Kick-off: powered glove frame for piano training, left hand

The music-science group next door studies whether fingers that are moved faster than their owner can move them learn to play faster. They need a hand exoskeleton, worn on the back of the left hand, that bends and straightens the base knuckle of each of the five digits on its own. They will take about 20 a year for their studios.

What it must do
- Bend and return each finger by 45 degrees, and the thumb by 30, four times a second for 30 minutes. A relaxed digit counts as 50 g.
- Even with a controller fault, push no finger knuckle beyond 55 degrees down or 5 degrees back.
- Leave the wearer free to spread the fingers by 10 degrees each way.
- Let any digit be freed with one pull of the other hand.

The wearer
- Finger knuckles are 22 mm apart, with their centres 14 mm below the skin of the back of the hand. Fingers are 16 to 19 mm wide, thumbs up to 21 mm. The thumb's place along the hand varies by 35 mm.
- No drive may sit between or under the fingers.
- Everything worn, cable end included, weighs at most 700 g and stands at most 85 mm above the skin.

The studio
- The motor supply is 5 V, 30 W. The controller's cable ends in a 15-way D-sub socket, with one serial command line, five analogue angle inputs and a small 5 V supply apart from the motors'. The angles must still read when the motor supply is cut.
- Dry indoor rooms.

Building it
- Parts and outside work should stay under 1,500 euros a hand.
- Our instrument workshop makes it. There is no money for moulds, and one technician builds and repairs all of them with hand tools.

The designer's answer:

**A hinge that has to sit inside the knuckle**

Four bends and returns of 45 degrees a second mean 2 × 45 × 4 = 360 deg/s on average. As a smooth sine the peak is π × 45 × 4 = 565 deg/s. The load is small: 50 g with its mass 50 mm out weighs 0.025 N m, and the sine's 248 rad/s² adds 0.05 × 0.05² × 248 = 0.031 N m. This is a job for speed more than torque.

The cuff must turn about the knuckle's own centre, or it drags along the skin. A hinge beside the finger would do that, but a 19 mm finger on a 22 mm pitch leaves 3 mm, and the memo forbids it. Cables only pull, so each digit would need two. I choose a double parallelogram above the finger. A rocker and a lever stand on a ground link 22.5 mm apart, on a line that leans 26 degrees and meets the knuckle 32.5 mm further on. A long and a short bar carry the front plates, which then turn about the knuckle by exactly the rocker's angle. The knuckle lies 23.4 mm under the deck. With 5 mm of base and 4 mm of pad, that is 14.4 mm under the skin.

The rocker is 33 mm long and the lever 56. A longer pair would lower the pin forces but stand higher; this lever tops out 66 mm above the deck, or 75 above the skin.

Each linkage is two 2 mm plates with a 6 mm gap, so 10 mm wide, or 12.6 over the screw heads. That leaves room on the 22 mm pitch.

**Five servos on a 22 mm pitch**

The price aim rules out small coreless gearmotors with encoders. I take one digital robot servo, 36 × 20 × 25 mm, with 0.43 N m at stall, 370 deg/s free and 1.2 A at 5 V. Five stalled draw 6 A, which is the whole 30 W.

Straight on the rocker, 370 deg/s would barely cover the mean of 360. So a 22 mm crank drives a rocker pin 15 mm from its pivot. The crank turns 35 degrees for the rocker's 52, a step-up of 1.5, which gives 555 deg/s and 0.29 N m at stall. Taking a third of stall as continuous leaves 0.096 N m against the digit's 0.056, with the links' own inertia still to come off that.

A servo 25 mm deep can't repeat every 22 mm. The four finger servos therefore stand on end in two staggered rows, 21.5 and 51 mm behind their rocker pivots. Push rods of 24 and 52.9 mm give both rows the same crank stops, so one crank serves all four fingers and the cradles differ only by hand.

The thumb has room beside the hand. Its linkage lies on its side and its servo turns the rocker directly: 0.43 N m and 370 deg/s. The whole unit slides along a 57 mm slot under a wing nut. A 17 mm key in the slot leaves 40 mm of travel and keeps the unit from twisting.

Software limits alone would not survive a controller fault. Each finger crank has a heel that lands in a pocket of the cradle at −3 and 49 degrees, and the controller turns back one degree earlier. A tab does the same for the thumb at −3 and 33.

The angle signals can't come over the motor bus if they must outlive the motor supply. Each digit gets a magnet facing a small sensor board, and the five boards run on the controller's separate 5 V.

**Holding a finger, and letting it go**

Under the front plates a 3 mm aluminium carrier swivels over the knuckle, 11.5 degrees each way to a stop pin. Stall torque tilts it with 0.29 N m. The swivel screw's wide head and the bush's flange take that about 10 mm apart, so 29 N. At the carrier's bore 6 mm of metal remains: 0.29 N m on 9 mm³ is 32 MPa. Even doubled at the bore's edge, that stays under the 97 MPa that 6061-T6 bears for 500 million cycles.

A closed loop would have to be pulled over the joints. I let the strap's ends lap under the finger with hook tape instead, so one pull on the tail opens it. A thumb screw lifts the strap's middle through 7 mm and draws the finger into a saddle whose trough has a radius of 11.5 mm.

With all four fingers stalled at about 10 N each, 134 mm along the hand, the palm strap holds down 40 × 129 / 79 = 65 N while the wrist end presses on its pad. That is why the palm strap sits as far forward as it does. The base is a closed box, 5 mm deep with 1 mm skins and ribs. The skins alone keep 78% of a solid plate's stiffness, (5³ − 3³)/5³, with 40% of its material.

**What twenty hands a year allow**

Without moulds, the base, cradles, saddles, cable cover and box are printed in PA12 powder. Shapes can be hollow, but each cell needs a way out for powder, printed locating holes need about half a millimetre of play, and most threads are brass inserts. The precise fits go into aluminium. Link plates are laser cut, with pin holes drilled and reamed afterwards; bars are milled 4.8 mm thick. A nylon plate only 2 mm thick would let a smooth pressed pin creep loose.

Each hand has 43 link pivots with two bearings each. Ball bearings there would eat the price aim, so I use flanged polymer bushes on 3 mm steel pins with 0.04 mm of play. Two 0.5 mm flanges and the bar leave 0.2 mm of end play between the plates.

**Leads, assembly and repair**

The finger servos' leads run inside guards round the servos. The front pair drops through the deck and rises again under a central cover. The thumb's leads cross in a slack sleeved loop, so the unit can slide. All leave through a 13 mm braided sleeve, gripped at the hand and again at a 51 × 42 × 21 mm box, which hangs on it beside the wrist. There each servo has its own 1.5 A fuse, and the 15-pin plug faces the controller's cable.

Each finger is built as a unit with cradle, servo, sensor and linkage, set on pegs and screwed from below. The two inner fingers go on first, then the outer two, then the thumb, the leads and the cover. Repair runs in reverse, so an inner finger may cost the removal of its outer neighbour. A new index or little finger servo also means peeling off the glued pad, which covers its lead. The pressed linkages need a jig, so a worn one is exchanged whole.

That jig is a pair of flat steel plates in a bench vice, since the pins end flush with the link plates and their shoulders set the gap. A drilled plate keeps the pins upright, and a drilled block lets the thumb's two long ones through. A pin's seat of 12.6 mm² at 400 MPa at most, with a friction of 0.2, takes 1 kN, so a link plate on four pins takes 4 kN. In the vice, 200 N on a 200 mm handle is 40 N m, which a 5 mm screw at 30% turns into 15 kN.

**Where it stands against the memo**

The faster servos and the moved back stop asked for below are not yet in the model that follows. Both hold up its release.

- Stroke: met, 50 degrees driven for the fingers' 45 (47 once their back stop has moved) and 34 for the thumb's 30.
- Four a second: missed as a smooth sine. Fingers need 565 deg/s of a free 555, the thumb 377 of 370. The means, 360 and 240, are within reach; whether a squarer motion profile gets there under load is to be tested. All five servos need faster gears on the same motor, which keeps to the 30 W. How much faster has to be worked out with the links' inertia, because it comes off the 0.096 N m.
- 30 minutes with 50 g: servo heating is to be tested.
- Fault limits: not yet shown downward, missed backward. The stops stand at 49 and −3 degrees. I expect the base to give about 1 mm at a stalled cuff, which is 2 degrees at 29 mm; the give itself is to be tested. That makes 51 of the 55 degrees down, but all 5 of the 5 back, with no margin left. Play in the links and the printed heel's tolerance come on top, and a cuff slid back to 21 mm turns further for the same give; these have to be added up for both ends. The fingers' back stop must move from −3 to 0 degrees, which leaves 3 degrees beyond that give. What keeps the four fingers' linkages from sinking under their own weight with the power off has to be worked out too: the cuffs lie ahead of the knuckles and pull away from the back stop, wherever it stands, and the servos have no brakes.
- Spread: met, 11.5 degrees for the 10 asked, when the neighbours make way; one finger alone meets the next cuff sooner.
- Release: to be tried on hands. I expect a finger's lap to hold about 45 N at the cuff.
- Fit: knuckle pitch met at 22 mm, and depth within half a millimetre, 14.4 for 14. The thumb's shell is 24 mm wide inside for 21 and its travel is 40 mm for 35, both met. A 19 mm finger with its strap takes about 21.7 of the 22 mm, so neighbouring straps nearly touch; that end and the 16 mm one are to be tried. Other knuckle spacings need another base.
- No drive between or under the fingers: met; only cuffs and straps go there.
- Height: met, 75 of the 85 mm.
- Mass: I design to 530 g. A piece-by-piece estimate comes nearer 600, still under 700; to be weighed.
- Plug and angle signals: met; seven pins for the motors, two for the sensors' supply, five angles and the command line fill the 15.
- Supply: five stalled servos take all of the 30 W, with nothing spare. A motor reversed at speed can briefly draw more than at stall, so the peaks at four a second are to be measured, and the reversals eased if they pass 6 A.
- The finger sensors read the crank, so they don't see play in the links.
- Dry rooms: met with open linkages.
- No moulds: met. Hand tools: met, for pressing linkages by the sum above. Their vice jig is to be tried on a first linkage.
- Price: not costed. Parts and outside work must be priced against the 1,500 euros before the design is released. The servos, plain bushes and printed parts serve it.

One nuisance remains open: at full bend the thumb's strap brushes the palm strap. The thumb has 4 degrees of stroke to spare, so its stop can come that much earlier; if a layout shows that this doesn't clear it, one of the straps must move.

design.py (build123d, millimetres) builds the pieces and their assembly, and ends with product, the parts list, where each made piece names the folder of its shop programs. Its other words: bodies: what moves as one, the first standing still; joins: how the copies of a body hold; joints: a tree, each at 0 in the pose drawn; flexible: thin and springy; stops: copies that meet at the end of a range; loops: pins that close a linkage; couples: gears, screws, belts and cables; cables: drawn only; order: each copy with the way it comes from, and how far; show: about six seconds of the product at work; stands: false if it is held, hung or bolted down; mounted: what a wall, door or bench holds; slings: cloth or cord fast to two bodies; yearly: how many are made in a year; spec: the ratings, loads, sizes and flows of such a product; drives: what moves each axis; tools: tool points with their payload. Part 1 of 3:

FILE: design.py
"""Five-finger hand exoskeleton for piano training, left hand: five servos, five remote-centre linkages."""
import functools
from collections import defaultdict
from math import acos, asin, atan2, cos, degrees, hypot, pi, radians, sin, tan

from build123d import *


# ---------------------------------------------------------------- sizes
# Hand: x across it toward the thumb, y toward the fingertips, z up from the deck of the base.
DECK = 59.9
PITCH = 22
PIVOT_Z = 26                                    # rocker pivots and servo shafts
NEAR, FAR = 21.5, 51                            # servo shaft behind the rocker pivot: front row, rear row
FINGERS = {"ring": (-0.5 * PITCH, 81.5, 1, FAR), "middle": (0.5 * PITCH, 87.5, 1, FAR),      # x, y of the pivot, lean, row
           "little": (-1.5 * PITCH, 75, -2, NEAR), "index": (1.5 * PITCH, 80, 4, NEAR)}
EXTENDED, FLEXED = -3, 49                       # lean of the rocker on its stops
OVERRUN = 1                                     # the controller turns back so far short of each stop
THUMB_FLEXED = 33                               # the thumb's stroke ends on a stop, where the thumb lies beside the index finger

# Linkage: two parallelograms whose remote centre lies in the knuckle.
GROUND, GROUND_LEAN = 22.5, 26                  # rocker pivot to lever pivot
REMOTE = 32.5                                   # lever pivot to the knuckle
ROCKER, RISE = 33, 23                           # lower and upper parallelogram
ROD_PIN, ROCKER_SPACER, LEVER_SPACER = (-8.5, 12.5), (-3.5, 23), 16
FRONT_ROW, FRONT_PINS = 7, (26.5, 31, 41, 45)   # screw, two pins and screw along the front plate's edge, from the knuckle
FRONT_SCREW, FRONT_CLEAR, STANDOFF_D = 1.6, 1.7, 3
MOUNT_BEHIND, MOUNT_ALONG = 8.5, (-0.8, 20)     # the ground link's screws, from the line of its pivots
WINDOW_D = 12                                   # lightening hole of the short ground link and the side plate
CRANK, ROD_LENGTH = 22, {NEAR: 24, FAR: 52.9}   # with these rods the cranks of both rows swing between the same stops
PLATE_T, PLATE_R, BAR_T, BAR_R, GAP, EDGE = 2, 4, 4.8, 3.5, 6, 0.4                # a bar and its two flanges leave 0.2 of end play between the plates
PIN_HOLE, PIN_PRESS, PIN_SLIP, JOURNAL, RUN = 2, 0.02, 2.3, 3, 0.04               # PIN_SLIP: holes for pins in printed pieces
BUSH_D, BUSH_PRESS, BUSH_L, FLANGE_D, FLANGE_T, SEAT_LEAD = 4.5, 0.04, 1.5, 7.5, 0.5, 0.3        # iglidur GFM-0304-02

# Cuff, from the knuckle: y along the finger, z up.
CARRIER_W, CARRIER_T, CARRIER_TOP, CARRIER_TIP, CARRIER_BOSS = 9, 3, 23.4, 43, 6
SPREAD, SPREAD_PIN, FOOT_T = 11.5, 6.3, 4.7     # the carrier swivels over the knuckle, each way; its stop pin behind the swivel
SWIVEL_D, SWIVEL_SEAT, SWIVEL_FLANGE = 5, 6, (10, 0.5)                           # flanged plain bearing 5 x 6 x 3.5
THRUST_D, THRUST_T, SHIM, END_PLAY = 11, 0.6, (10, 0.3), 0.03                    # the shim is picked to suit the sheet, and leaves this end play
SWIVEL_HEAD, SWIVEL_THREAD, SWIVEL_RELIEF, SWIVEL_KEY = 1.5, (3, 0.5, 5), (2.3, 1), (2.5, 2.5)      # thread: d, pitch, length; key: across flats, depth
SADDLE_Y, SADDLE_SCREWS, SADDLE_WALL = (8, 44.5), (19, 39), 1
SADDLE_R, SADDLE_CROWN, SADDLE_SKIRT = 11.5, 10.5, 7.6                           # its trough takes fingers up to 23 wide
SLIDER_AT, SLIDER_L, SLIDER_TOP, SLIDER_TRAVEL = 29, 12, 27.5, (-8, 2)
BLOCK_Z, BLOCK_W, BLOCK_TRAVEL = (28.5, 31.5), 12, (-1, 6)                       # the thumb screw lifts the block, and with it the strap
GUIDE_L, GUIDE_HOLD = 5, 2.2                    # the block's legs, and how deep they still stand in the slider at full lift
FINGER_R, FINGER_Z, FINGER_DROP, WEBBING, FINGER_STRAP_W = 9.5, 1.5, 3, 1, 11
FINGER_LAP = 50                                 # the strap's ends lap under the finger, so many degrees to each side
KNOB_D, KNOB_H, KNOB_L, KNOB_PITCH = 13, 4.5, 16, 0.5

# Servo: z along the shaft from the case's face, x along the case.
SERVO_L, SERVO_W, SERVO_H, SERVO_SHAFT, SERVO_R, SERVO_PLAY = 36, 20, 25, 10, 2.5, 0.25
SERVO_MOUNTS = [(22, 7), (22, -7)]
CASE_SCREWS = [(x, y) for x in (-7.2, 23.2) for y in (-7.2, 7.2)]
GROMMET_X, GROMMET_W, GROMMET_H = 2.8, 4, 3.6
SPLINE_D, SPLINE_TOP, HORN_D, HORN_Z, HORN_HOLES = 6, 2.6, 14, (0.6, 3.6), 5.2
SERVO_FACE = 9.5                                # outboard of the linkage's middle
HUB_R, MAGNET_D, MAGNET_H, MAGNET_SEAT = 8.3, 4, 2, 4.2
HEEL, HEEL_R, HEEL_PLAY = 14.5, 1.3, 0.3        # a finger crank's heel swings between two stops in the cradle
TAB_R, TAB_W = 12, 5                            # the thumb crank's stop tab

# Finger unit: x outboard from the linkage's middle, y from the servo shaft, z from the deck.
CRADLE_SCREWS, CRADLE_PEGS = [(3.7, 0), (5.3, 16)], [(3.7, -6), (5.3, 22)]
PEG_D, PEG_PLAY, SPIGOT_D, SPIGOT_H = 3, 0.5, 5, 1                               # pegs of the cradles, spigots of the bands
SENSOR_FACE, SENSOR_HOLES, SENSOR_T = -2, 6.4, 1
SENSOR_W, SENSOR_Y = 18.4, (-9.7, 5.6)
BOARD_SOCKET, BOARD_SOCKET_Y, BOARD_PLUG_END = (5, 4.25, 2.95), -6.85, -11       # JST SH, side entry
BAND_X, BAND_WALL, BAND_FEET = (10, 24.7), 1.25, [(21.2, -13.5), (13.5, 14.5)]
GUARD_Z, GUARD_REAR, GUARD_OUT, GUARD_START, GUARD_SCREW = (22.3, 30.6), -16.6, 40, {NEAR: 17, FAR: 10}, (22, 26.8)
LEAD_Y = -13.3                                  # the lead inside its guard

# Base, straps and cable cover.
BASE_T, PAD_T = 5, 4
SKIN, RIM, RIB_T, RIB_X, RIB_Y = 1, 1.5, 1, (-37.5, -15.5, 15.5, 37.5), (14, 80)  # deck and floor make a closed box, with ribs between them
STRAP_BAR_D, STRAP_SLOT, WRIST_BAR, PALM_BAR = 4, 9, (36, -10.5), (46, -3.2)     # x, z
WRIST_STRAP, PALM_STRAP = (5.5, 12), (84, 12)   # y, width
STRAP_TAIL, HOOK_L = 0, 40                      # x where the straps' tails end under the hand, and their hook tape
HORN_Y, SPARE_SLOT = ((-3.8, -1), (12, 14.8)), ((49, 53), (11, 27))              # the wrist bar's cheeks; x, y of the slots for a second strap
COVER_X, COVER_REAR, COVER_TOP, COVER_WALL, COVER_SCREWS, COVER_SCREW_Z = (-24.5, 30), -1, 19.5, 1.5, (-21.3, 26.8), 3.4
STEM_X, STEM_LEG, COVER_SEAT = (-5.5, 3), (-1.2, 56), 1.5
JAW_X, JAW_W, JAW_GAP, JAW_EAR, JAW_SPAN = (-18.8, -12.8), 19.6, 0.5, 2.8, 14.2  # the cord grip under the cover: its cap closes the gap on two screws
SLOTTED_T, SLOT_X, SLOT_Y, SLOT_W = 2, 70, (-11, 46), 5
SLOTTED_SCREWS = [(53.5, 37.8), (41, 15.5), (53, 1)]
BOLT_Y, BOLT_SEAT, WASHER_D, WASHER_T, WAVE_T = 19, -5, 9, 0.8, 0.5
TONGUE_Y, TONGUE_H, TONGUE_GAP, KEY_W, KEY_Y, KEY_T = (12, 29), 1.8, 5, 10, (6, 31), 2         # the slot key
MAIN_D, MAIN_Y, MAIN_Z, LOOP_D, WRAP_D, BRAID_T, SQUEEZE = 13, 10.5, 9.5, 9, 5.5, 0.6, 0.5
MAIN_BUSH, LOOP_BUSH, BUSH_FLANGE = (12, 6.5), (8, 3.6), (14.5, 1.5)             # rubber bushes round the leads, pushed into the clamped braid: outside, bore
GRIP_D, GRIP_BUSH, GRIP_FLANGE = 10, (9, 6.5), (11.5, 1.5)                       # the braid is drawn down onto a thinner bush in the cord grip
COLLAR_AT, COLLAR_TURN, COLLAR_L, COLLAR_D, COLLAR_SCREW, TIE_PITCH = (48.5, 6.5, 9), -54, 14, 11, -10.5, 6
COLLAR_FOOT_T, SHRINK_L, SHRINK_T = 3, 6, 0.4

# Thumb unit: x from the lever pivot to the rocker pivot, y outward, z along the pins.
THUMB_AT, THUMB_TURN, THUMB_ROLL, THUMB_LEAN = (84.5, 42, -29), -47, -10, 6
THUMB_SERVO_Z, THUMB_DOWEL = 13.2, 26
WALL_Y, WALL_Z, SHEET_T, WEB_T = (-13.2, -8.2), (-24.8, 7), 2, 1.4
SHELF_Z, ARM_Z = -19.8, -15                     # sensor board and sensor arm
SIDE_SCREWS, LOCATOR = [(8, -13), (14.5, -13)], (30, 4)                          # x, z
TAIL_Y, TAIL_SCREWS = (-8.5, -4.7), [(62.5, 1), (62.5, -7)]
ANGLE_X, ANGLE_FOOT, ANGLE_SCREWS, ANGLE_FOOT_SCREW = (41, 51), -21.5, (1.5, -9), (46, -23.5)
HOLDER_Z, HOLDER_SCREWS, EAR_T = (11, 23), [(35, -15.5), (54, -10.7)], 2
THUMB_STOP_X = 27.6                             # the end of the frame's wall and of the holder's foot, which the crank's tab meets
BAND_SCREW_Z, BAND_SEAT, BAND_BACK = 17, 53.2, 55.4
LID_X, LID_Y, LID_Z, LID_T = (19, 38), (-32.5, -19.5), (-2, 19), 1.5             # the lead cover
LID_SCREW, LID_BACK_SCREWS = (22.3, -23), [(-22.4, 1.2), (-22.4, 13.3)]          # x, y on top; y, z behind
LID_HOLE, LID_HOLE_D, LID_SLIT = (-26.5, 10.8), 3.2, 2                           # the lead is laid in through the slit
LOOP_END = (-38.7, 6.5)                         # y, z of the sleeve's socket on the post
THUMB_CUFF_Y, THUMB_CUFF_SCREWS, THUMB_CUFF_PIN = (20, 24, 34.6, 38), [(13.8, 16), (16.8, 20.8)], (15, 7)
BARREL, BARREL_R = (-0.9, 1), 13.7
THUMB_AXIS, THUMB_R = (-2.3, -0.5), 12          # the cuff is a half shell for thumbs up to 24 across

# Connector box: x across, y away from the sleeve, z toward the lid
BOX_AT, BOX_TURN = (-103, -18, -15), (24, 38, 19)
BOX_W, BOX_L, BOX_H, BOX_WALL, BOX_R, NECK_W, NECK_L = 51, 42, 21, 1.2, 2.4, 26, 8
NECK_SCREWS, END_SCREWS, BOX_SEAT = [(-9.8, -4), (9.8, -4)], [(-22.5, 36), (22.5, 36)], 9
HUB_Z, HUB_T, HUB_Y, HUB_W = -6.6, 1.6, (10.5, 39.6), (46, 39)
DSUB_HOLES, DSUB_SETBACK, DSUB_EAR = 33.3, 9.12, 3.4                             # DA-15, IEC 60807-3
SOCKET_PITCH, SENSOR_ROW, SERVO_ROW = 9, 13.5, 19

# Fasteners and leads.
CLEAR, SINK, HEAD_ROOM, INSERT_D, INSERT_DEPTH = 2.2, 4.5, 4.6, 3, 5
WIDE_CLEAR = 2.4                                # ISO 273 medium, for the screws that lie far apart in the base and the box
WIRE_D, SENSOR_LEAD_D, CORE_D, LEAD_BEND = 1.1, 1.6, 0.7, 5.5

X, Y, Z = Vector(1, 0, 0), Vector(0, 1, 0), Vector(0, 0, 1)
CUT = Mode.SUBTRACT
UPRIGHT = (Align.CENTER, Align.CENTER, Align.MIN)
SIDE_VIEW = Plane(origin=(0, 0, 0), x_dir=X, z_dir=-Y)      # sketch in x and z


def down_ground(along, behind=0):
    """A point of the linkage's plane: so far down the line from the rocker pivot to the knuckle, and so far behind it."""
    a = radians(GROUND_LEAN)
    return along * sin(a) - behind * cos(a), -along * cos(a) - behind * sin(a)


def crank_pin(row, lean):
    """Where crank and push rod meet, and the rod's front pin, in the linkage's plane."""
    front = Vector(ROD_PIN).rotate(Axis.Z, -lean)
    reach = front - Vector(-row, 0)
    opening = acos((CRANK ** 2 + reach.length ** 2 - ROD_LENGTH[row] ** 2) / (2 * CRANK * reach.length))
    return Vector(-row, 0) + (reach.normalized() * CRANK).rotate(Axis.Z, degrees(opening)), front


def crank_angle(row, lean):
    pin = crank_pin(row, lean)[0]
    return degrees(atan2(pin.Y, pin.X + row))


CRANK_STOPS = min(crank_angle(row, FLEXED) for row in (NEAR, FAR)), max(crank_angle(row, EXTENDED) for row in (NEAR, FAR))
LEVER_PIVOT, KNUCKLE = down_ground(GROUND), down_ground(GROUND + REMOTE)
MOUNTS = {row: [(x - row + NEAR, y) for x, y in (down_ground(a, MOUNT_BEHIND) for a in MOUNT_ALONG)] for row in (NEAR, FAR)}
TOWER_HOLES = [(x + NEAR, y + PIVOT_Z) for x, y in MOUNTS[NEAR]]
THUMB_MOUNTS = [(GROUND - along, -MOUNT_BEHIND) for along in MOUNT_ALONG]
SERVO_BACK, SERVO_HALF = SERVO_FACE + SERVO_H, SERVO_W / 2 + SERVO_PLAY
LEAD_Z = PIVOT_Z - GROMMET_X
CARRIER_UNDER, FOOT_Z = CARRIER_TOP - CARRIER_T, CARRIER_TOP + SWIVEL_FLANGE[1]
SWIVEL_L = SWIVEL_FLANGE[1] + CARRIER_T + THRUST_T + SHIM[1] + END_PLAY
DSUB_SCREWS = [(s * DSUB_HOLES / 2, HUB_Y[1] - DSUB_SETBACK) for s in (-1, 1)]
SOCKET_X = [k * SOCKET_PITCH for k in range(-2, 3)]

HAND = Pos(0, 0, DECK)
THUMB_ON_HAND = Pos(THUMB_AT) * Rot(0, 0, THUMB_TURN) * Rot(THUMB_ROLL, 0, 0)
COLLAR_ON_HAND = Pos(COLLAR_AT) * Rot(0, 0, COLLAR_TURN)
BOX_ON_HAND = Pos(BOX_AT) * Rot(*BOX_TURN) * Rot(-90, 0, 0)


# ---------------------------------------------------------------- sketch and feature helpers
def spot(place, *point):
    return (place * Pos(*point)).position


def way(place, direction):
    return spot(place, direction) - place.position


def course(circles, closed=True):
    """Tangents and arcs round circles (x, y, r), which lie to the left of the way, or to the right if r is negative.
    Each item is (start, end, centre, turn); a straight has no centre."""
    tangents = []
    for (x0, y0, r0), (x1, y1, r1) in zip(circles, [*circles[1:], *circles[:closed]]):
        a = atan2(y1 - y0, x1 - x0) - asin((r1 - r0) / hypot(x1 - x0, y1 - y0))
        tangents.append(((x0 + r0 * sin(a), y0 - r0 * cos(a)), (x1 + r1 * sin(a), y1 - r1 * cos(a)), a, (x1, y1, r1)))
    items = []
    for (start, end, a, (x, y, r)), after in zip(tangents, [*tangents[1:], tangents[0] if closed else None]):
        items.append((start, end, None, 0))
        if after and r:
            items.append((end, after[0], (x, y), (after[2] - a) % (2 * pi) if r > 0 else -((a - after[2]) % (2 * pi))))
    return items


def edges_of(items):
    return [Edge.make_line(a, b) if not c else
            Edge.make_three_point_arc(a, Vector(c) + (Vector(a) - Vector(c)).rotate(Axis.Z, degrees(turn) / 2), b) for a, b, c, turn in items]


def round_circles(circles):
    """The face inside a string laid anticlockwise round the circles."""
    return Face(Wire(edges_of(course(circles))))


def corner_circles(corners):
    """The circles that round the corners (x, y, radius) of an anticlockwise polygon."""
    circles = []
    for before, (x, y, r), after in zip([corners[-1], *corners], corners, [*corners[1:], corners[0]]):
        a, b = atan2(y - before[1], x - before[0]), atan2(after[1] - y, after[0] - x)
        r *= 1 if sin(b - a) > 0 else -1
        circles.append((x - r * (sin(a) + sin(b)) / (1 + cos(b - a)), y + r * (cos(a) + cos(b)) / (1 + cos(b - a)), r))
    return circles


def rounded(*corners):
    return round_circles(corner_circles(corners))


def oblong(xs, ys, r=0):
    return [(xs[0], ys[0], r), (xs[1], ys[0], r), (xs[1], ys[1], r), (xs[0], ys[1], r)]


def strip_section(circles, thickness):
    """The section of a strip whose middle runs from the first point round the circles to the last."""
    middle, sides = course(circles, False), []
    for s in (thickness / 2, -thickness / 2):
        side = []
        for a, b, c, turn in middle:
            if c:
                grow = 1 + (s if turn > 0 else -s) / hypot(a[0] - c[0], a[1] - c[1])
                side.append((*((c[0] + (p[0] - c[0]) * grow, c[1] + (p[1] - c[1]) * grow) for p in (a, b)), c, turn))
            else:
                h = atan2(b[1] - a[1], b[0] - a[0])
                side.append((*((p[0] + s * sin(h), p[1] - s * cos(h)) for p in (a, b)), None, 0))
        sides.append(side)
    right, left = sides
    back = [(b, a, c, -turn) for a, b, c, turn in left[::-1]]
    return Face(Wire(edges_of([*right, (right[-1][1], left[-1][1], None, 0), *back, (left[0][0], right[0][0], None, 0)])))


def pad(sketch, span, plane=Plane.XY, mode=Mode.ADD):
    """Extrudes a sketch between two levels over a plane; over SIDE_VIEW the levels are values of y."""
    low, high = (-span[1], -span[0]) if plane is SIDE_VIEW else span
    extrude(plane.offset(low).location * sketch, high - low, dir=plane.z_dir, mode=mode)


def block(xs, ys, zs, r=0, mode=Mode.ADD):
    pad(rounded(*oblong(xs, ys, r)), zs, mode=mode)


def boss(at, along, d, length, mode=Mode.ADD):
    with Locations(Plane(origin=at, z_dir=along)):
        Cylinder(d / 2, length, align=UPRIGHT, mode=mode)


def hole(at, along, d, depth):
    boss(at, along, d, depth, CUT)


def insert_hole(at, along, depth=INSERT_DEPTH):
    hole(at, along, INSERT_D, depth)


def sunk_hole(at, along, depth, d=CLEAR):
    """Clearance hole for an ISO 10642 M2 screw."""
    hole(at, along, d, depth)
    with Locations(Plane(origin=at, z_dir=along)):
        Cone(SINK / 2, d / 2, (SINK - d) / 2, align=UPRIGHT, mode=CUT)


def peg(at, d, length):
    """A locating peg that points down, with its lead-in."""
    boss(at, -Z, d, length - EDGE)
    with Locations(Plane(origin=Vector(at) - Z * (length - EDGE), z_dir=-Z)):
        Cone(d / 2, d / 2 - EDGE, EDGE, align=UPRIGHT)


def core(outline, wall, bosses, span):
    """Hollows a piece inside its outline between two levels, and leaves the bosses (x, y, d) standing."""
    with BuildSketch(mode=Mode.PRIVATE) as room:
        add(outline)
        offset(amount=-wall)
        for x, y, d in bosses:
            with Locations((x, y)):
                Circle(d / 2, mode=CUT)
    pad(room.sketch.faces().sort_by(SortBy.AREA)[-1], span, mode=CUT)


def level(part, axis, end):
    return part.edges().group_by(axis)[end]


def other_hand(piece):
    with BuildPart() as part:
        add(mirror(piece, Plane.YZ, mode=Mode.PRIVATE))
    return part.part


# ---------------------------------------------------------------- links
# Each link: the circles of its outline, its holes (x, y, d) and its thickness.
def pin_holes(*points):
    return [(x, y, PIN_HOLE) for x, y in points]


def bush_seats(*points):
    return [(x, y, BUSH_D) for x, y in points]


def rod_link(row):
    length = ROD_LENGTH[row]
    return [(0, 0, BAR_R), (length, 0, BAR_R), (length - 6.5, 2.5, BAR_R)], bush_seats((0, 0), (length, 0)), BAR_T


def ground_link(row):
    upper, lower = MOUNTS[row]
    arch = [(-23, -8, -6), (-7.5, -8, -6)] if row == FAR else []        # way for the sensor lead
    crown = [(-20, -19, 25)] if row == FAR else []
    window = [(*down_ground(GROUND / 2 - 1, MOUNT_BEHIND / 2), WINDOW_D)] if row == NEAR else []
    return ([(*lower, 3.3), *arch, (*LEVER_PIVOT, BAR_R), (0, 0, BAR_R), *crown, (*upper, BAR_R)],
            [*bush_seats((0, 0), LEVER_PIVOT), (*upper, CLEAR), (*lower, CLEAR), *window], BAR_T)


ROCKER_PINS = [(0, 0), (0, ROCKER), ROD_PIN, ROCKER_SPACER]
LEVER_PINS = [(0, 0), (0, ROCKER), (0, ROCKER + RISE), (0, LEVER_SPACER)]
FRONT_PIVOTS, FRONT_EDGE = [(0, 0), (0, RISE)], [(FRONT_ROW, u - ROCKER) for u in FRONT_PINS]
ROCKER_PLATE = [(0, 0, PLATE_R), (0, ROCKER, PLATE_R), (*ROD_PIN, PLATE_R)], pin_holes(*ROCKER_PINS), PLATE_T
LEVER_PLATE = [(0, 0, PLATE_R), (0, ROCKER + RISE, PLATE_R)], pin_holes(*LEVER_PINS), PLATE_T
FRONT_SCREWS, FRONT_DOWELS = FRONT_EDGE[::3], FRONT_EDGE[1:3]
FRONT_PLATE = ([(0, 0, PLATE_R), (*FRONT_EDGE[0], 2.7), (*FRONT_EDGE[-1], 3), (0, RISE, PLATE_R)],
               [*pin_holes(*FRONT_PIVOTS, *FRONT_DOWELS), *((*p, FRONT_CLEAR) for p in FRONT_SCREWS)], PLATE_T)
FOOT = FOOT_Z - ROCKER                          # the swivel block's sole, from the front plate's lower pivot
SWIVEL_BLOCK = ([(-7.4, FOOT + 1, 1), (8.7, FOOT + 1, 1), (*FRONT_DOWELS[0], 2.7), (-1.3, FOOT + FOOT_T + 5.4, -5.4), (-7.4, FOOT + FOOT_T - 0.8, 1)],
                [*pin_holes(FRONT_DOWELS[0]), (*FRONT_SCREWS[0], FRONT_SCREW)], GAP)
LONG_BAR = [(0, 0, BAR_R), (GROUND + REMOTE, 0, BAR_R)], bush_seats((0, 0), (GROUND, 0), (GROUND + REMOTE, 0)), BAR_T
SHORT_BAR = [(0, 0, BAR_R), (REMOTE, 0, BAR_R)], bush_seats((0, 0), (REMOTE, 0)), BAR_T
SENSOR_ARM = ROCKER_PLATE[0], [*pin_holes(ROD_PIN, ROCKER_SPACER), (0, 0, MAGNET_SEAT)], PLATE_T
LONG_ROD, SHORT_ROD, LONG_GROUND, SHORT_GROUND = rod_link(FAR), rod_link(NEAR), ground_link(FAR), ground_link(NEAR)


def link(circles, holes, thickness):
    """The bars' edges are chamfered on the mill; the plates' are broken as far by tumbling."""
    with BuildPart() as part:
        with BuildSketch():
            add(round_circles(circles))
        extrude(amount=thickness / 2, both=True)
        chamfer(level(part, Axis.Z, 0) + level(part, Axis.Z, -1), EDGE)
        for x, y, d in holes:
            with Locations((x, y, thickness / 2)):
                Hole(d / 2)
        if seats := part.edges().filter_by(GeomType.CIRCLE).filter_by(lambda e: abs(2 * e.radius - BUSH_D) < 0.01):
            chamfer(seats, SEAT_LEAD)
    return part.part


def make_rocker_plate():
    return link(*ROCKER_PLATE)


def make_lever_plate():
    return link(*LEVER_PLATE)


def make_front_plate():
    return link(*FRONT_PLATE)


def make_long_bar():
    return link(*LONG_BAR)


def make_short_bar():
    return link(*SHORT_BAR)


def make_long_rod():
    return link(*LONG_ROD)


def make_short_rod():
    return link(*SHORT_ROD)


def make_long_ground_link():
    return link(*LONG_GROUND)


def make_short_ground_link():
    return link(*SHORT_GROUND)


def make_sensor_arm():
    return link(*SENSOR_ARM)


def make_swivel_block():
    """Sits between the front plates, and carries the swivel's screw and stop pin in its sole."""
    with BuildPart() as part:
        add(link(*SWIVEL_BLOCK))
        for x, d in ((0, SWIVEL_THREAD[0]), (-SPREAD_PIN, PIN_HOLE)):
            hole((x, FOOT, 0), Y, d, FOOT_T + 1.5)
    return part.part


PIN_LEAD, KEY_PILOT = 0.3, (2.55, 3.3)          # the pilot hole of the swivel screw's socket: d, depth


def make_swivel_screw():
    """Its shoulder seats on the swivel block. Its wide head and the bush's flange take the knuckle's moment off the carrier, 10 apart."""
    (d, _, length), (neck, relief), (across, depth), top = SWIVEL_THREAD, SWIVEL_RELIEF, SWIVEL_KEY, SWIVEL_L + SWIVEL_HEAD
    with BuildPart() as part:
        boss((0, 0, SWIVEL_L), Z, THRUST_D, SWIVEL_HEAD)
        boss((0, 0, 0), Z, SWIVEL_D - RUN, SWIVEL_L)
        chamfer(level(part, Axis.Z, 0) + level(part, Axis.Z, -1), PIN_LEAD)
        boss((0, 0, 0), -Z, neck, relief)
        boss((0, 0, -relief), -Z, d, length - relief)
        chamfer(level(part, Axis.Z, 0), PIN_LEAD)
        hole((0, 0, top), -Z, *KEY_PILOT)
        with Locations(Plane(origin=(0, 0, top - KEY_PILOT[1]), z_dir=-Z)):
            Cone(KEY_PILOT[0] / 2, 0, KEY_PILOT[0] / 2 / tan(radians(59)), align=UPRIGHT, mode=CUT)
        with BuildSketch(Plane.XY.offset(top)):
            RegularPolygon(across / 2, 6, major_radius=False)
        extrude(amount=-depth, mode=CUT)
    return part.part


def make_stepped_pin():
    """A pivot: its shoulders set the gap between two plates, its ends are pressed into them."""
    with BuildPart() as part:
        Cylinder((PIN_HOLE + PIN_PRESS) / 2, GAP + 2 * PLATE_T)
        chamfer(part.edges().filter_by(GeomType.CIRCLE), PIN_LEAD)
        Cylinder((JOURNAL - RUN) / 2, GAP)
    return part.part


# ---------------------------------------------------------------- finger cuff
NOTCH = round(PIN_HOLE / 2 + SPREAD_PIN * sin(radians(SPREAD)), 2)                # half the notch that the stop pin swings in
CARRIER_OUTLINE = [(0, 0, CARRIER_BOSS), (CARRIER_W / 2 + 3, 5.5, -3), (0, CARRIER_TIP - CARRIER_W / 2, CARRIER_W / 2), (-CARRIER_W / 2 - 3, 5.5, -3), (0, 0, CARRIER_BOSS),
                   (-NOTCH - 0.8, -SPREAD_PIN - 0.1, 0.8), (0.5 - NOTCH, 0.7 - SPREAD_PIN, -0.5), (NOTCH - 0.5, 0.7 - SPREAD_PIN, -0.5), (NOTCH + 0.8, -SPREAD_PIN - 0.1, 0.8)]
RIB_W, LIP_T, SLIDE_PLAY = 5.8, 1.8, 0.3        # the slider's lips run under the carrier beside the saddle's rib
FOOT_NUT_AF, FOOT_NUT_H = 5.5, 1.5              # ISO 4035 M3, locked on the thumb screw's tip
FOOT_NUT_MAX = 1.8                              # the tallest nut to ISO 4035 still turns in the slider's pocket
BLOCK_R, STRAP_TOP, COLLAR_Z = 1.5, BLOCK_Z[1] + WEBBING, (BLOCK_Z[0], BLOCK_Z[0] + 2.3)
STRAP_X, SHOULDER = (BLOCK_W + WEBBING) / 2, (BLOCK_W / 2 - BLOCK_R, BLOCK_Z[1] - BLOCK_R)
GUIDE_X, GUIDE_FOOT = CARRIER_W / 2 + SLIDE_PLAY, SLIDER_TOP - GUIDE_HOLD - BLOCK_TRAVEL[1]
TRACK_Z = CARRIER_UNDER - LIP_T - SLIDE_PLAY - 0.2

# All straps are webbing with a loop face outside. The hook tape on each tail grips anywhere along that face.
LAP, HOOK_LAP, CURL = WEBBING + 0.1, 2 * WEBBING, (STRAP_BAR_D + WEBBING) / 2


def lap_end(x, z, r, angle, sense):
    """The end of a strap that leaves a circle at this angle."""
    a = radians(angle)
    return x + r * cos(a) - sense * sin(a), z + r * sin(a) + sense * cos(a), 0


def lap_corner(x, z, r, angle, bend):
    """The bend that leads a tail, clockwise, onto its lap of radius r."""
    reach = r - bend + 0.1
    return x + reach * cos(radians(angle)), z + reach * sin(radians(angle)), -bend


# The finger strap hangs over the block, and its ends close under the finger: they set the size, and one pull on the tail opens the cuff.
# The lap holds about 45 N at the cuff, four times the servo's peak
FINGER_LOOP, FINGER_LOOP_R = (0, FINGER_Z - FINGER_DROP), FINGER_R + WEBBING / 2
STRAP_LEG = [(SHOULDER[0], SHOULDER[1], -BLOCK_R - WEBBING / 2), (STRAP_X + 1.5, BLOCK_Z[0], 1.5), (5, 23, -3)]
FINGER_STRAP = [lap_end(*FINGER_LOOP, FINGER_LOOP_R, FINGER_LAP - 90, 1), (*FINGER_LOOP, -FINGER_LOOP_R), *((-x, z, r) for x, z, r in STRAP_LEG[::-1]), *STRAP_LEG,
                lap_corner(*FINGER_LOOP, FINGER_LOOP_R + HOOK_LAP, FINGER_LAP - 81, 2), (*FINGER_LOOP, -FINGER_LOOP_R - HOOK_LAP),
                lap_end(*FINGER_LOOP, FINGER_LOOP_R + HOOK_LAP, -FINGER_LAP - 90, -1)]
FINGER_HOOK = [lap_end(*FINGER_LOOP, FINGER_LOOP_R + WEBBING, FINGER_LAP - 90, 1), (*FINGER_LOOP, -FINGER_LOOP_R - WEBBING),
               lap_end(*FINGER_LOOP, FINGER_LOOP_R + WEBBING, -FINGER_LAP - 90, -1)]
STRAP_HOLE = 3.4


def make_cuff_carrier():
    with BuildPart() as part:
        pad(round_circles(CARRIER_OUTLINE), (CARRIER_UNDER, CARRIER_TOP))
        hole((0, 0, CARRIER_TOP), -Z, SWIVEL_SEAT, CARRIER_T)
        for y in SADDLE_SCREWS:
            sunk_hole((0, y, CARRIER_TOP), -Z, CARRIER_T)
    return part.part


def make_finger_saddle():
    """A shell, open behind and under the carrier."""
    (rear, nose), wall, trough = SADDLE_Y, SADDLE_WALL, SADDLE_CROWN - SADDLE_R
    track = (SLIDER_AT + SLIDER_TRAVEL[0] - SLIDER_L / 2, SLIDER_AT + SLIDER_TRAVEL[1] + SLIDER_L / 2)

    def plans(inset):
        return [Pos(0, 0, z) * rounded((inset - w, rear - 2 * inset, 1), (w - inset, rear - 2 * inset, 1), *((s * (w - inset), tip - inset, w - inset - 0.5) for s in (1, -1)))
                for z, w, tip in ((SADDLE_SKIRT, 8.5, nose + 1.5), (CARRIER_UNDER, 6.6, nose))]
    with BuildPart(mode=Mode.PRIVATE) as room:
        loft(plans(wall))
        block((-10, 10), (0, nose), (CARRIER_UNDER - wall, CARRIER_UNDER), mode=CUT)
        block((-10, 10), (0, nose + 2), (SADDLE_SKIRT, SADDLE_SKIRT + 2.6), mode=CUT)
        hole((0, 0, trough), Y, 2 * (SADDLE_R + wall), 2 * nose)
        block((-10, 10), (track[0] - wall, nose), (TRACK_Z - wall, CARRIER_UNDER), mode=CUT)
        block((wall - RIB_W / 2, RIB_W / 2 - wall), (SADDLE_SCREWS[0] + 3, SADDLE_SCREWS[1] - 3), (TRACK_Z - 2 * wall, CARRIER_UNDER), 1)
        for y in SADDLE_SCREWS:
            hole((0, y, SADDLE_SKIRT), Z, 5.4, CARRIER_UNDER)
    with BuildPart() as part:
        loft(plans(0))
        add(room.part, mode=CUT)
        hole((0, rear, trough), Y, 2 * SADDLE_R, 2 * nose)
        for xs in ((RIB_W / 2, 10), (-10, -RIB_W / 2)):
            block(xs, track, (TRACK_Z, CARRIER_UNDER), mode=CUT)
        for y in SADDLE_SCREWS:
            insert_hole((0, y, CARRIER_UNDER), -Z, 7)
    return part.part


def make_cuff_slider():
    """Slides along the carrier, keeps the thumb screw's foot on it, and guides the block's legs. The strap's pull presses that foot on the carrier, and so holds the setting."""
    ys, half, notch = (-SLIDER_L / 2, SLIDER_L / 2), CARRIER_W / 2 + SLIDE_PLAY, (GUIDE_L + SLIDE_PLAY) / 2
    with BuildPart() as part:
        pad(rounded(*oblong((-6.2, 6.2), (CARRIER_UNDER - LIP_T, SLIDER_TOP), 0.5)), ys, SIDE_VIEW)
        block((-half, half), ys, (CARRIER_UNDER, CARRIER_TOP + SLIDE_PLAY), mode=CUT)
        block((-RIB_W / 2 - SLIDE_PLAY, RIB_W / 2 + SLIDE_PLAY), ys, (0, CARRIER_UNDER), mode=CUT)
        for s in (-1, 1):
            block(sorted((s * (GUIDE_X - SLIDE_PLAY), s * BLOCK_W)), (-notch, notch), (0, SLIDER_TOP), mode=CUT)
        hole((0, 0, CARRIER_TOP), Z, 6.8, FOOT_NUT_MAX + SLIDE_PLAY)
        hole((0, 0, SLIDER_TOP), -Z, 3.2, 4)
    return part.part


def make_strap_block():
    """Rides on the thumb screw and draws the strap tight. Its two legs run in the slider's notches, so that it can't turn with the screw."""
    (low, high), half = BLOCK_Z, BLOCK_W / 2
    with BuildPart() as part:
        pad(rounded((-half, low, 0), (half, low, 0), (half, high, BLOCK_R), (-half, high, BLOCK_R)), (-SLIDER_L / 2, SLIDER_L / 2), SIDE_VIEW)
        for s in (-1, 1):
            block(sorted((s * GUIDE_X, s * half)), (-GUIDE_L / 2, GUIDE_L / 2), (GUIDE_FOOT, low))
        chamfer(level(part, Axis.Z, 0).filter_by(Axis.X), EDGE)
        hole((0, 0, low), Z, 4, high - low)
    return part.part


def make_strap_collar():
    """The frame that holds the strap against the block's sides."""
    with BuildPart() as part:
        block((-9.3, 9.3), (-7.5, 7.5), COLLAR_Z, 2)
        chamfer(level(part, Axis.Z, -1), EDGE)
        block((-STRAP_X - WEBBING / 2 + 0.1, STRAP_X + WEBBING / 2 - 0.1), (-SLIDER_L / 2, SLIDER_L / 2), COLLAR_Z, mode=CUT)
    return part.part


def strap(circles, width):
    with BuildPart() as part:
        pad(strip_section(circles, WEBBING), (-width / 2, width / 2), SIDE_VIEW)
    return part.part


def make_finger_strap():
    with BuildPart() as part:
        add(strap(FINGER_STRAP, FINGER_STRAP_W))
        hole((0, 0, BLOCK_Z[1]), Z, STRAP_HOLE, WEBBING)
    return part.part


# ---------------------------------------------------------------- finger drive
CRANK_PIN_L, CRANK_PIN_THREAD = 7, 8            # the rod floats on the shoulder, 0.6 each way
CRANK_Z = (1.2, SERVO_FACE - CRANK_PIN_L / 2)
SLEEVE_D, SLEEVE_FLANGE, SLEEVE_PLAY, NUT_WASHER = 5, (8, 0.8), 0.1, (7, 0.5)    # the crank pin's sleeve
MAGNET_TOP, HORN_SCREW_Z = 8.8, CRANK_Z[1]


def horn_seat():
    """Pilot for the horn, room for its centre screw, and two countersinks, whose cones clock the crank on it without play."""
    hole((0, 0, 0), Z, HORN_D + 0.2, HORN_Z[1])
    hole((0, 0, 0), Z, HEAD_ROOM, HORN_Z[1] + 1.9)
    for s in (-1, 1):
        sunk_hole((s * HORN_HOLES, 0, HORN_SCREW_Z), -Z, HORN_SCREW_Z)
        hole((s * HORN_HOLES, 0, HORN_SCREW_Z), Z, SINK, 5)


def make_crank():
    """The flanks of its heel land flat on the cradle's stops."""
    with BuildPart() as part:
        pad(round_circles([(0, -HEEL, HEEL_R), (0, 0, HUB_R), (0, CRANK, 4.2), (0, 0, HUB_R)]), CRANK_Z)
        chamfer(level(part, Axis.Z, -1), EDGE)
        boss((0, 0, CRANK_Z[1]), Z, 5.8, MAGNET_TOP - CRANK_Z[1])
        hole((0, 0, MAGNET_TOP), -Z, MAGNET_SEAT, MAGNET_H)
        horn_seat()
        hole((0, CRANK, 0), Z, SLEEVE_D + SLEEVE_PLAY, CRANK_Z[1])
        hole((0, CRANK, CRANK_Z[1]), -Z, SLEEVE_FLANGE[0] + 1, SLEEVE_FLANGE[1])
    return part.part


SLEEVE_L = CRANK_Z[1] - CRANK_Z[0]


def make_crank_sleeve():
    """Takes the crank pin's shoulder and nut metal to metal, and spreads the rod's push over the nylon."""
    d, t = SLEEVE_FLANGE
    with BuildPart() as part:
        boss((0, 0, 0), -Z, SLEEVE_D, SLEEVE_L)
        chamfer(level(part, Axis.Z, 0), PIN_LEAD)
        boss((0, 0, 0), -Z, d, t)
        hole((0, 0, 0), -Z, CLEAR, SLEEVE_L)
    return part.part


TOWER_OUT, TOWER_WEB, STOP_TOP, STOP_WEB = 8, 1.6, 17, 1.2


def heel_sweep():
    """The room that the heel sweeps between its stops, from the servo shaft. It runs on past the heel's tip, so that only the flanks touch."""
    reach = HEEL + 0.8
    r = HUB_R - (HUB_R - HEEL_R) * reach / HEEL
    first, last = (Vector(-reach, 0).rotate(Axis.Z, angle) for angle in CRANK_STOPS)
    deepest = Vector(-reach - 0.5, 0).rotate(Axis.Z, sum(CRANK_STOPS) / 2)
    return round_circles([(0, 0, HUB_R), *((tip.X, tip.Y, r) for tip in (first, deepest, last))])


@functools.cache
def make_right_cradle():
    """Holds the servo by its face, the sensor board opposite the crank, and the ground link on its tower.
    The crank's heel swings in a pocket whose ends are both stops. The tower backs the hub, so that a fist's load does not rest on the servo's shaft alone."""
    (y0, z0), (y1, z1) = TOWER_HOLES
    inner, outer, backing = SERVO_FACE - CRANK_Z[1] - HEEL_PLAY, SERVO_FACE - CRANK_Z[0] + HEEL_PLAY, HUB_R + HEEL_PLAY
    with BuildPart() as part:
        block((SENSOR_FACE, SERVO_FACE), (-9.5, 9.5), (0, 8.5), 1)
        block((inner - STOP_WEB, SERVO_FACE), (-9.5, 9.5), (0, STOP_TOP), 1)
        pad(rounded((-9.3, 0, 0), (9.3, 0, 0), (9.3, 30, 2), (3.6, 30, 0.6), (3.6, 8.5, 0), (-3.6, 8.5, 0), (-3.6, 30, 0.6), (-9.3, 30, 2)),
            (SENSOR_FACE, SENSOR_FACE + 3), Plane.YZ)
        pad(round_circles([(backing, 0, 0), (y1 + 3, 0, 0), (y1, z1, 3.2), (y0, z0, 3.2), (backing + 1, PIVOT_Z + 0.5, 1)]), (BAR_T / 2, TOWER_OUT), Plane.YZ)
        for x, y in CRADLE_PEGS:
            peg((x, y, 0), PEG_D, 2)
        pad(Pos(0, PIVOT_Z) * heel_sweep(), (inner, outer), Plane.YZ, CUT)
        pad(rounded((12.3, 7, 1), (y1 - 4.2, 7, 1), (y0 + 0.8, z0 - 3.5, 1)), (BAR_T / 2, TOWER_OUT), Plane.YZ, CUT)
        for y, z in TOWER_HOLES:                # the inserts go in from the far side, so that the screws draw them against a web
            insert_hole((TOWER_OUT, y, z), -X, TOWER_OUT - BAR_T / 2 - TOWER_WEB)
            hole((BAR_T / 2, y, z), X, CLEAR, TOWER_WEB)
        for s in (-1, 1):
            insert_hole((SENSOR_FACE, s * SENSOR_HOLES, PIVOT_Z), X, 3)
        for x, y in SERVO_MOUNTS:
            hole((SERVO_FACE, y, PIVOT_Z - x), -X, CLEAR, 4)
            block((SENSOR_FACE, SERVO_FACE - 3), (y - 2.5, y + 2.5), (PIVOT_Z - x - HEAD_ROOM / 2, PIVOT_Z - x + HEAD_ROOM / 2), mode=CUT)
        for x, y in CRADLE_SCREWS:
            insert_hole((x, y, 0), Z)
    return part.part


def make_left_cradle():
    return other_hand(make_right_cradle())


BAND_HALF, GUARD_WALL = SERVO_HALF + BAND_WALL, 1.5
LUG_FACE = GUARD_REAR + GUARD_WALL


@functools.cache
def make_right_band():
    def arch(half, top, r):
        return rounded((-half, 0, 0), (half, 0, 0), (half, top, r), (-half, top, r))
    with BuildPart() as part:
        pad(arch(BAND_HALF, SERVO_L + BAND_WALL + SERVO_PLAY, SERVO_R + BAND_WALL), BAND_X, Plane.YZ)
        for x, y in BAND_FEET:
            block((x - 3.5, x + 3.5), sorted((0, y + (3 if y > 0 else -3))), (0, 5), 1)
        toe = BAND_FEET[0][1] - 3
        pad(rounded((toe, 5, 0), (-BAND_HALF, 5, 0), (-BAND_HALF, 16, 0)), (BAND_X[1] - BAND_WALL, BAND_X[1]), Plane.YZ)       # gusset on the rear foot
        x, z = GUARD_SCREW
        block((x - 2.7, BAND_X[1]), (LUG_FACE, 0), (z - 2.6, z + 2.6))
        pad(arch(SERVO_HALF, SERVO_L, SERVO_R - 0.2), BAND_X, Plane.YZ, CUT)
        insert_hole((x, LUG_FACE, z), Y, 6)
        for x, y in BAND_FEET:
            peg((x, y, 0), SPIGOT_D, SPIGOT_H)
            insert_hole((x, y, -SPIGOT_H), Z)
    return part.part


def make_left_band():
    return other_hand(make_right_band())

@functools.cache
def guard(row):
    """The J-shaped rim that covers the servo's lead, open underneath."""
    start, lug, back, side = GUARD_START[row], BAND_X[1] + 0.2, SERVO_BACK + SERVO_PLAY, -SERVO_HALF
    with BuildPart() as part:
        pad(rounded((start, GUARD_REAR, 1), (GUARD_OUT, GUARD_REAR, 10), (GUARD_OUT, 4, 3.5), (back, 4, 0), (back, side, 0),
                    (lug, side, 0), (lug, -BAND_HALF, 0), (start, -BAND_HALF, 0)), GUARD_Z)
        fillet([edge for edge in level(part, Axis.Z, -1) if edge.center().Y < -BAND_HALF - 0.1 or edge.center().X > back + 0.1], 0.9)
        pad(rounded((start - 1, LUG_FACE, 0), (GUARD_OUT - 1.2, LUG_FACE, 8.3), (GUARD_OUT - 1.2, 2.6, 0.5), (start - 1, 2.6, 0)),
            (GUARD_Z[0], GUARD_Z[1] - 1.2), mode=CUT)
        pad(rounded((lug, LUG_FACE, 0), (GUARD_OUT - 1.2, LUG_FACE, 8.3), (GUARD_OUT - 1.2, side + 5, 0), (back, side + 5, 0), (back, side, 0), (lug, side, 0)),
            (GUARD_Z[1] - 3.6, GUARD_Z[1]))     # thicker above the lead, from the band round the corner
        block((start + 0.3, start + 1.5), (LUG_FACE - 0.5, -BAND_HALF), (LEAD_Z + 1.2, GUARD_Z[1] - 1))
        block((back + 0.5, GUARD_OUT - 1), (-0.6, 0.6), (LEAD_Z + GROMMET_W / 2 + SERVO_PLAY, GUARD_Z[1] - 1))      # rests on the servo's grommet if pressed
        sunk_hole((GUARD_SCREW[0], GUARD_REAR, GUARD_SCREW[1]), Y, GUARD_WALL)
    return part.part


def make_index_guard():
    return guard(NEAR)


def make_middle_guard():
    return guard(FAR)


def make_ring_guard():
    return other_hand(guard(FAR))


def make_little_guard():
    return other_hand(guard(NEAR))


SENSOR_OUTLINE = oblong((-SENSOR_W / 2, SENSOR_W / 2), SENSOR_Y, 1.5)


def make_sensor_board():
    with BuildPart() as part:
        pad(rounded(*SENSOR_OUTLINE), (0, SENSOR_T))
        with Locations((-SENSOR_HOLES, 0, SENSOR_T), (SENSOR_HOLES, 0, SENSOR_T)):
            Hole(CLEAR / 2)
    return part.part


# ---------------------------------------------------------------- base
def unit_point(name, x, y):
    """A point of a finger unit, in the hand's plan."""
    middle, pivot, _, row = FINGERS[name]
    return middle + (x if middle > 0 else -x), pivot - row + y


BASE_SCREWS = [*(unit_point(name, *p) for name in FINGERS for p in CRADLE_SCREWS + BAND_FEET), STEM_LEG]
COLLAR_FOOT = tuple(spot(COLLAR_ON_HAND, 0, COLLAR_SCREW, 0))[:2]
DROP_X, LEAD_LOW, LEAD_RISE = 48, -4.2, 26      # the front servos' leads go down through the deck, along its underside and up again
BASE_OUTLINE = [(-42, -4, 4), (56, -4, 3), (58.5, 46, 10), (63, 56, 5), (63, 68, 5), (58.5, 78, 3), (58.5, 96, 1.5), (45.5, 96, 1), (45.5, 93.5, 1),
                (22, 93.5, 3), (18, 101, 3), (3, 101, 3), (-2, 95, 3), (-20, 95, 3), (-24, 88.5, 3), (-36, 88.5, 2), (-39, 92.5, 2), (-56.5, 92.5, 3),
                (-58.7, 45, 10), (-58.7, 34, 10), (-56.5, 28, 10), (-56.5, 8, 3)]
PAD_OUTLINE = [(-29, -1, 4), (29, -1, 4), (29, 27, 3), (43, 33, 5), (43, 76, 3), (35, 88, 5),
               (-35, 86, 5), (-43, 76, 3), (-43, 33, 5), (-29, 27, 3)]
PAD_HOLES = [(x, y, 5) for x, y in BASE_SCREWS if abs(x) < 40 and y > 27]        # a key reaches the screws through them


LEAD_LANES = [unit_point(name, DROP_X - 1.5 * PITCH, LEAD_Y) for name in ("little", "index")]
LEAD_CHANNELS = [*((sorted((0, x)), (y - 2.4, y + 1.8)) for x, y in LEAD_LANES), ((-5.5, 5.5), (LEAD_RISE, LEAD_LANES[1][1] + 1.8))]              # shallow grooves in the floor
LEAD_WINDOWS = [*(((x - 2.5, x + 2.5), (y - 3.2, y + 5.8)) for x, y in LEAD_LANES), ((-5.5, 5.5), (LEAD_RISE - 4, LEAD_RISE + 4))]                # a servo's plug passes them
ANCHOR_FACE, ANCHOR_SCREW, ANCHOR_SINK = 58.5, (92.3, 1), 1.6                    # a screw for the end of a second strap
POWDER_D = 4                                    # the loose powder leaves each cell of the base through the floor
POWDER_HOLES = [(s * x, y) for s in (-1, 1) for x, y in ((8, 6), (24, 6), (43.5, 9), (9.5, 19), (24, 30), (43.5, 25), (8, 66), (26, 57), (26, 74), (47, 57), (53, 73), (8, 87), (26, 84.5))]
JAW_Y = (MAIN_Y - JAW_W / 2, MAIN_Y + JAW_W / 2)
JAW_SCREWS = [(sum(JAW_X) / 2, MAIN_Y + s * JAW_SPAN / 2) for s in (-1, 1)]


def make_hand_base():
    """A closed box: the deck carries the drives, and the floor backs the pad."""
    pegs, feet = ([unit_point(name, *p) for name in FINGERS for p in points] for points in (CRADLE_PEGS, BAND_FEET))
    palm_slot = ((PALM_BAR[0] - STRAP_SLOT / 2, PALM_BAR[0] + STRAP_SLOT / 2), (PALM_STRAP[0] - PALM_STRAP[1] / 2 - 1.5, PALM_STRAP[0] + PALM_STRAP[1] / 2 + 1.5))
    openings = [*LEAD_CHANNELS, *LEAD_WINDOWS, *((sorted(s * x for x in xs), ys) for s in (-1, 1) for xs, ys in (((SPARE_SLOT[0][0], 60), SPARE_SLOT[1]), palm_slot))]
    with BuildPart() as part:
        pad(rounded(*BASE_OUTLINE), (-BASE_T, 0))
        fillet(level(part, Axis.Z, 0), 0.7)
        with BuildSketch(Plane.XY.offset(SKIN - BASE_T)) as cells:
            add(rounded(*BASE_OUTLINE))
            offset(amount=-RIM)
            with Locations(*((x, 50) for x in RIB_X)):
                Rectangle(RIB_T, 110, mode=CUT)
            with Locations(*((0, y) for y in RIB_Y)):
                Rectangle(130, RIB_T, mode=CUT)
            for (x0, x1), (y0, y1) in openings:
                add(rounded(*oblong((x0 - RIB_T, x1 + RIB_T), (y0 - RIB_T, y1 + RIB_T))), mode=CUT)
            for points, r in ((BASE_SCREWS + pegs, 2.6), ([*SLOTTED_SCREWS, COLLAR_FOOT, *feet], 3.8)):
                with Locations(*points):
                    Circle(r, mode=CUT)
        vented = [cell for cell in cells.sketch.faces() if any(cell.is_inside((x, y, SKIN - BASE_T)) for x, y in POWDER_HOLES)]
        extrude(vented, BASE_T - 2 * SKIN, dir=Z, mode=CUT)
        with Locations(*POWDER_HOLES):
            hole((0, 0, -BASE_T), Z, POWDER_D, SKIN)
        pad(rounded((80, -BASE_T, 0), (84, -9, 1), (96, -9, 1), (96, 5, 1), (80, 5, 1)), (45.5, ANCHOR_FACE), Plane.YZ)   # strap anchor
        block((47, 52), (91.7, 94.7), (-9, 3.5), 1, CUT)
        block((52, 57), (82, 89.5), (-9, 3.5), 1, CUT)
        hole((ANCHOR_FACE, 86, -1), -X, 5, 5)
        hole((ANCHOR_FACE, *ANCHOR_SCREW), -X, 4.4, ANCHOR_SINK)
        insert_hole((ANCHOR_FACE - ANCHOR_SINK, *ANCHOR_SCREW), -X, 6)
        for s in (-1, 1):                                                                                        # horns beside the wrist
            for ys in HORN_Y:
                pad(rounded(*[(s * x, z, r) for x, z, r in ((31, -1, 0), (32, -16, 2), (39, -16, 3), (40.5, -1, 0))][::s]), ys, SIDE_VIEW)
            boss((s * WRIST_BAR[0], HORN_Y[0][1], WRIST_BAR[1]), Y, STRAP_BAR_D, HORN_Y[1][0] - HORN_Y[0][1])
            (x, z), (y, width) = PALM_BAR, PALM_STRAP
            pad(round_circles([(s * x, z, STRAP_SLOT / 2), (s * x, z - 10, STRAP_SLOT / 2)]), (y - width / 2 - 0.5, y + width / 2 + 0.5), SIDE_VIEW, CUT)
            boss((s * x, y - width / 2 - 1, z), Y, STRAP_BAR_D, width + 2)
            block(sorted(s * x for x in SPARE_SLOT[0]), SPARE_SLOT[1], (-BASE_T, 0), 1, CUT)
        for x in COVER_SCREWS:
            pad(rounded((COVER_SEAT, 0, 0), (COVER_SEAT + 4, 0, 0), (COVER_SEAT + 4, COVER_SCREW_Z + 2.7, 1), (COVER_SEAT, COVER_SCREW_Z + 2.7, 0)), (x - 2.7, x + 2.7), Plane.YZ)
            insert_hole((x, COVER_SEAT, COVER_SCREW_Z), Y, 4)
        block(JAW_X, JAW_Y, (0, MAIN_Z - JAW_GAP / 2), 1)                                                        # lower jaw of the cord grip
        hole((JAW_X[0], MAIN_Y, MAIN_Z), X, GRIP_D - SQUEEZE, JAW_X[1] - JAW_X[0])
        for x, y in JAW_SCREWS:
            insert_hole((x, y, MAIN_Z - JAW_GAP / 2), -Z)
        for ways, top in ((LEAD_CHANNELS, 2 * LEAD_LOW + BASE_T), (LEAD_WINDOWS, 0)):
            for xs, ys in ways:
                block(xs, ys, (-BASE_T, top), mode=CUT)
        with Locations(*pegs):
            hole((0, 0, 0), -Z, PEG_D + PEG_PLAY, BASE_T)
        with Locations(*feet):
            hole((0, 0, 0), -Z, SPIGOT_D + PEG_PLAY, SPIGOT_H)
        with Locations(*BASE_SCREWS):
            sunk_hole((0, 0, -BASE_T), Z, BASE_T, WIDE_CLEAR)
        with Locations(*SLOTTED_SCREWS, COLLAR_FOOT):
            insert_hole((0, 0, 0), -Z, BASE_T)
    return part.part


def make_grip_cap():
    """Upper jaw of the cord grip. A screw on each side draws it down on the base's jaw, which squeezes the bush round the leads by a fifth"""
    face, ear, half = MAIN_Z + JAW_GAP / 2, MAIN_Z + JAW_EAR, JAW_SPAN / 2 - HEAD_ROOM / 2 + 0.1
    with BuildPart() as part:
        pad(rounded((JAW_Y[0], face, 0), (JAW_Y[1], face, 0), (JAW_Y[1], ear, 0.7), (MAIN_Y + half, ear, 0), (MAIN_Y + half, MAIN_Z + 7.3, 3),
                    (MAIN_Y - half, MAIN_Z + 7.3, 3), (MAIN_Y - half, ear, 0), (JAW_Y[0], ear, 0.7)), JAW_X, Plane.YZ)
        hole((JAW_X[0], MAIN_Y, MAIN_Z), X, GRIP_D - SQUEEZE, JAW_X[1] - JAW_X[0])
        for x, y in JAW_SCREWS:
            hole((x, y, ear), -Z, CLEAR, JAW_EAR)
    return part.part


def make_hand_pad():
    with BuildPart() as part:
        pad(rounded(*PAD_OUTLINE), (0, PAD_T))
        for x, y, d in PAD_HOLES:
            hole((x, y, 0), Z, d, PAD_T)
    return part.part


def hand_strap(bow, lap, bar):
    """Round the hand and over a bar on each side. One end is sewn back on itself; the other is a long tail that is drawn tight. Gives the strap and its hook tape."""
    x, z, r = bow
    sewn = [lap_end(-x, z, r + LAP, 180 - lap, -1), (-x, z, -r - LAP), (-bar[0], bar[1], -CURL), (-x, z, r)]
    tail = [bow, (*bar, -CURL), (x, z, -r - HOOK_LAP), (STRAP_TAIL, z - r - HOOK_LAP, 0)]
    rise = degrees((HOOK_L - 1 - x + STRAP_TAIL) / (r + WEBBING))
    return [*sewn, *tail], [(STRAP_TAIL, z - r - WEBBING, 0), (x, z, r + WEBBING), lap_end(x, z, r + WEBBING, rise - 90, 1)]


(WRIST_LOOP, WRIST_HOOK), (PALM_LOOP, PALM_HOOK) = hand_strap((9, -27, 24), -70, WRIST_BAR), hand_strap((22, -18, 20), -80, PALM_BAR)


def make_wrist_strap():
    return strap(WRIST_LOOP, WRIST_STRAP[1])


def make_palm_strap():
    return strap(PALM_LOOP, PALM_STRAP[1])


def make_cable_cover():
    (left, right), (x0, x1), (leg_x, leg_y) = COVER_X, STEM_X, STEM_LEG
    under, nose = COVER_TOP - COVER_WALL, leg_y + 3

    def vault(rear, top, r):
        return rounded((rear, 0, 0), (nose, 0, 0), (nose, top, 0), (rear, top, r))
    with BuildPart() as part:
        pad(vault(COVER_REAR, COVER_TOP, 9), COVER_X, Plane.YZ)
        pad(vault(COVER_REAR + COVER_WALL, under, 9 - COVER_WALL), COVER_X, Plane.YZ, CUT)
        pad(rounded((left, COVER_REAR, 0), (right, COVER_REAR, 0), (right, 18.3, 1.5), (x1, 18.3, 6), (x1, nose, 3), (x0, nose, 3),
                    (x0, 13.3, 6), (left, 13.3, 1.5)), (0, COVER_TOP), mode=Mode.INTERSECT)
        boss((leg_x, leg_y, 0), Z, 6, under)
        insert_hole((leg_x, leg_y, 0), Z)
        for x in COVER_SCREWS:
            block((x - 2.7, x + 2.3), (COVER_REAR, COVER_SEAT), (0, COVER_SCREW_Z + 2.7))                        # the wall is thicker under the heads
            sunk_hole((x, COVER_REAR, COVER_SCREW_Z), Y, COVER_SEAT - COVER_REAR)
    return part.part


SLOTTED_OUTLINE = [(79, -20.5, 4.5), (79, 54, 8), (68.2, 54, 1), (68.2, 47.8, 1), (59, 47.8, 1), (59, 41.5, 1), (46.2, 41.5, 1),
                   (46.2, 25.8, 1), (37.5, 25.8, 1), (37.5, 13, 3), (47.5, -1.3, 3)]
SLOT = [(SLOT_X, SLOT_Y[0] + SLOT_W / 2, SLOT_W / 2), (SLOT_X, SLOT_Y[1] - SLOT_W / 2, SLOT_W / 2)]


def make_slotted_plate():
    with BuildPart() as part:
        pad(rounded(*SLOTTED_OUTLINE), (0, SLOTTED_T))
        pad(round_circles(SLOT), (0, SLOTTED_T), mode=CUT)
        with Locations(*((x, y, SLOTTED_T) for x, y in SLOTTED_SCREWS)):
            Hole(CLEAR / 2)
    return part.part


TONGUE_R = (SLOT_W - RUN) / 2
KEY_OUTLINE = oblong((-KEY_W / 2, KEY_W / 2), [y - BOLT_Y for y in KEY_Y], 2)
TONGUES = [[(0, TONGUE_Y[0] - BOLT_Y + TONGUE_R, TONGUE_R), (TONGUE_R - 0.3, -TONGUE_GAP / 2 - 0.3, 0.3), (0.3 - TONGUE_R, -TONGUE_GAP / 2 - 0.3, 0.3)],
           [(0, TONGUE_Y[1] - BOLT_Y - TONGUE_R, TONGUE_R), (0.3 - TONGUE_R, TONGUE_GAP / 2 + 0.3, 0.3), (TONGUE_R - 0.3, TONGUE_GAP / 2 + 0.3, 0.3)]]


def make_slot_key():
    """Bonded into the thumb post. Its tongues run in the milled slot with 0.04 of play, and take the servo's torque off the wing nut."""
    with BuildPart() as part:
        pad(rounded(*KEY_OUTLINE), (-KEY_T, 0))
        for tongue in TONGUES:
            pad(round_circles(tongue), (0, TONGUE_H))
        Hole(4.3 / 2)
    return part.part
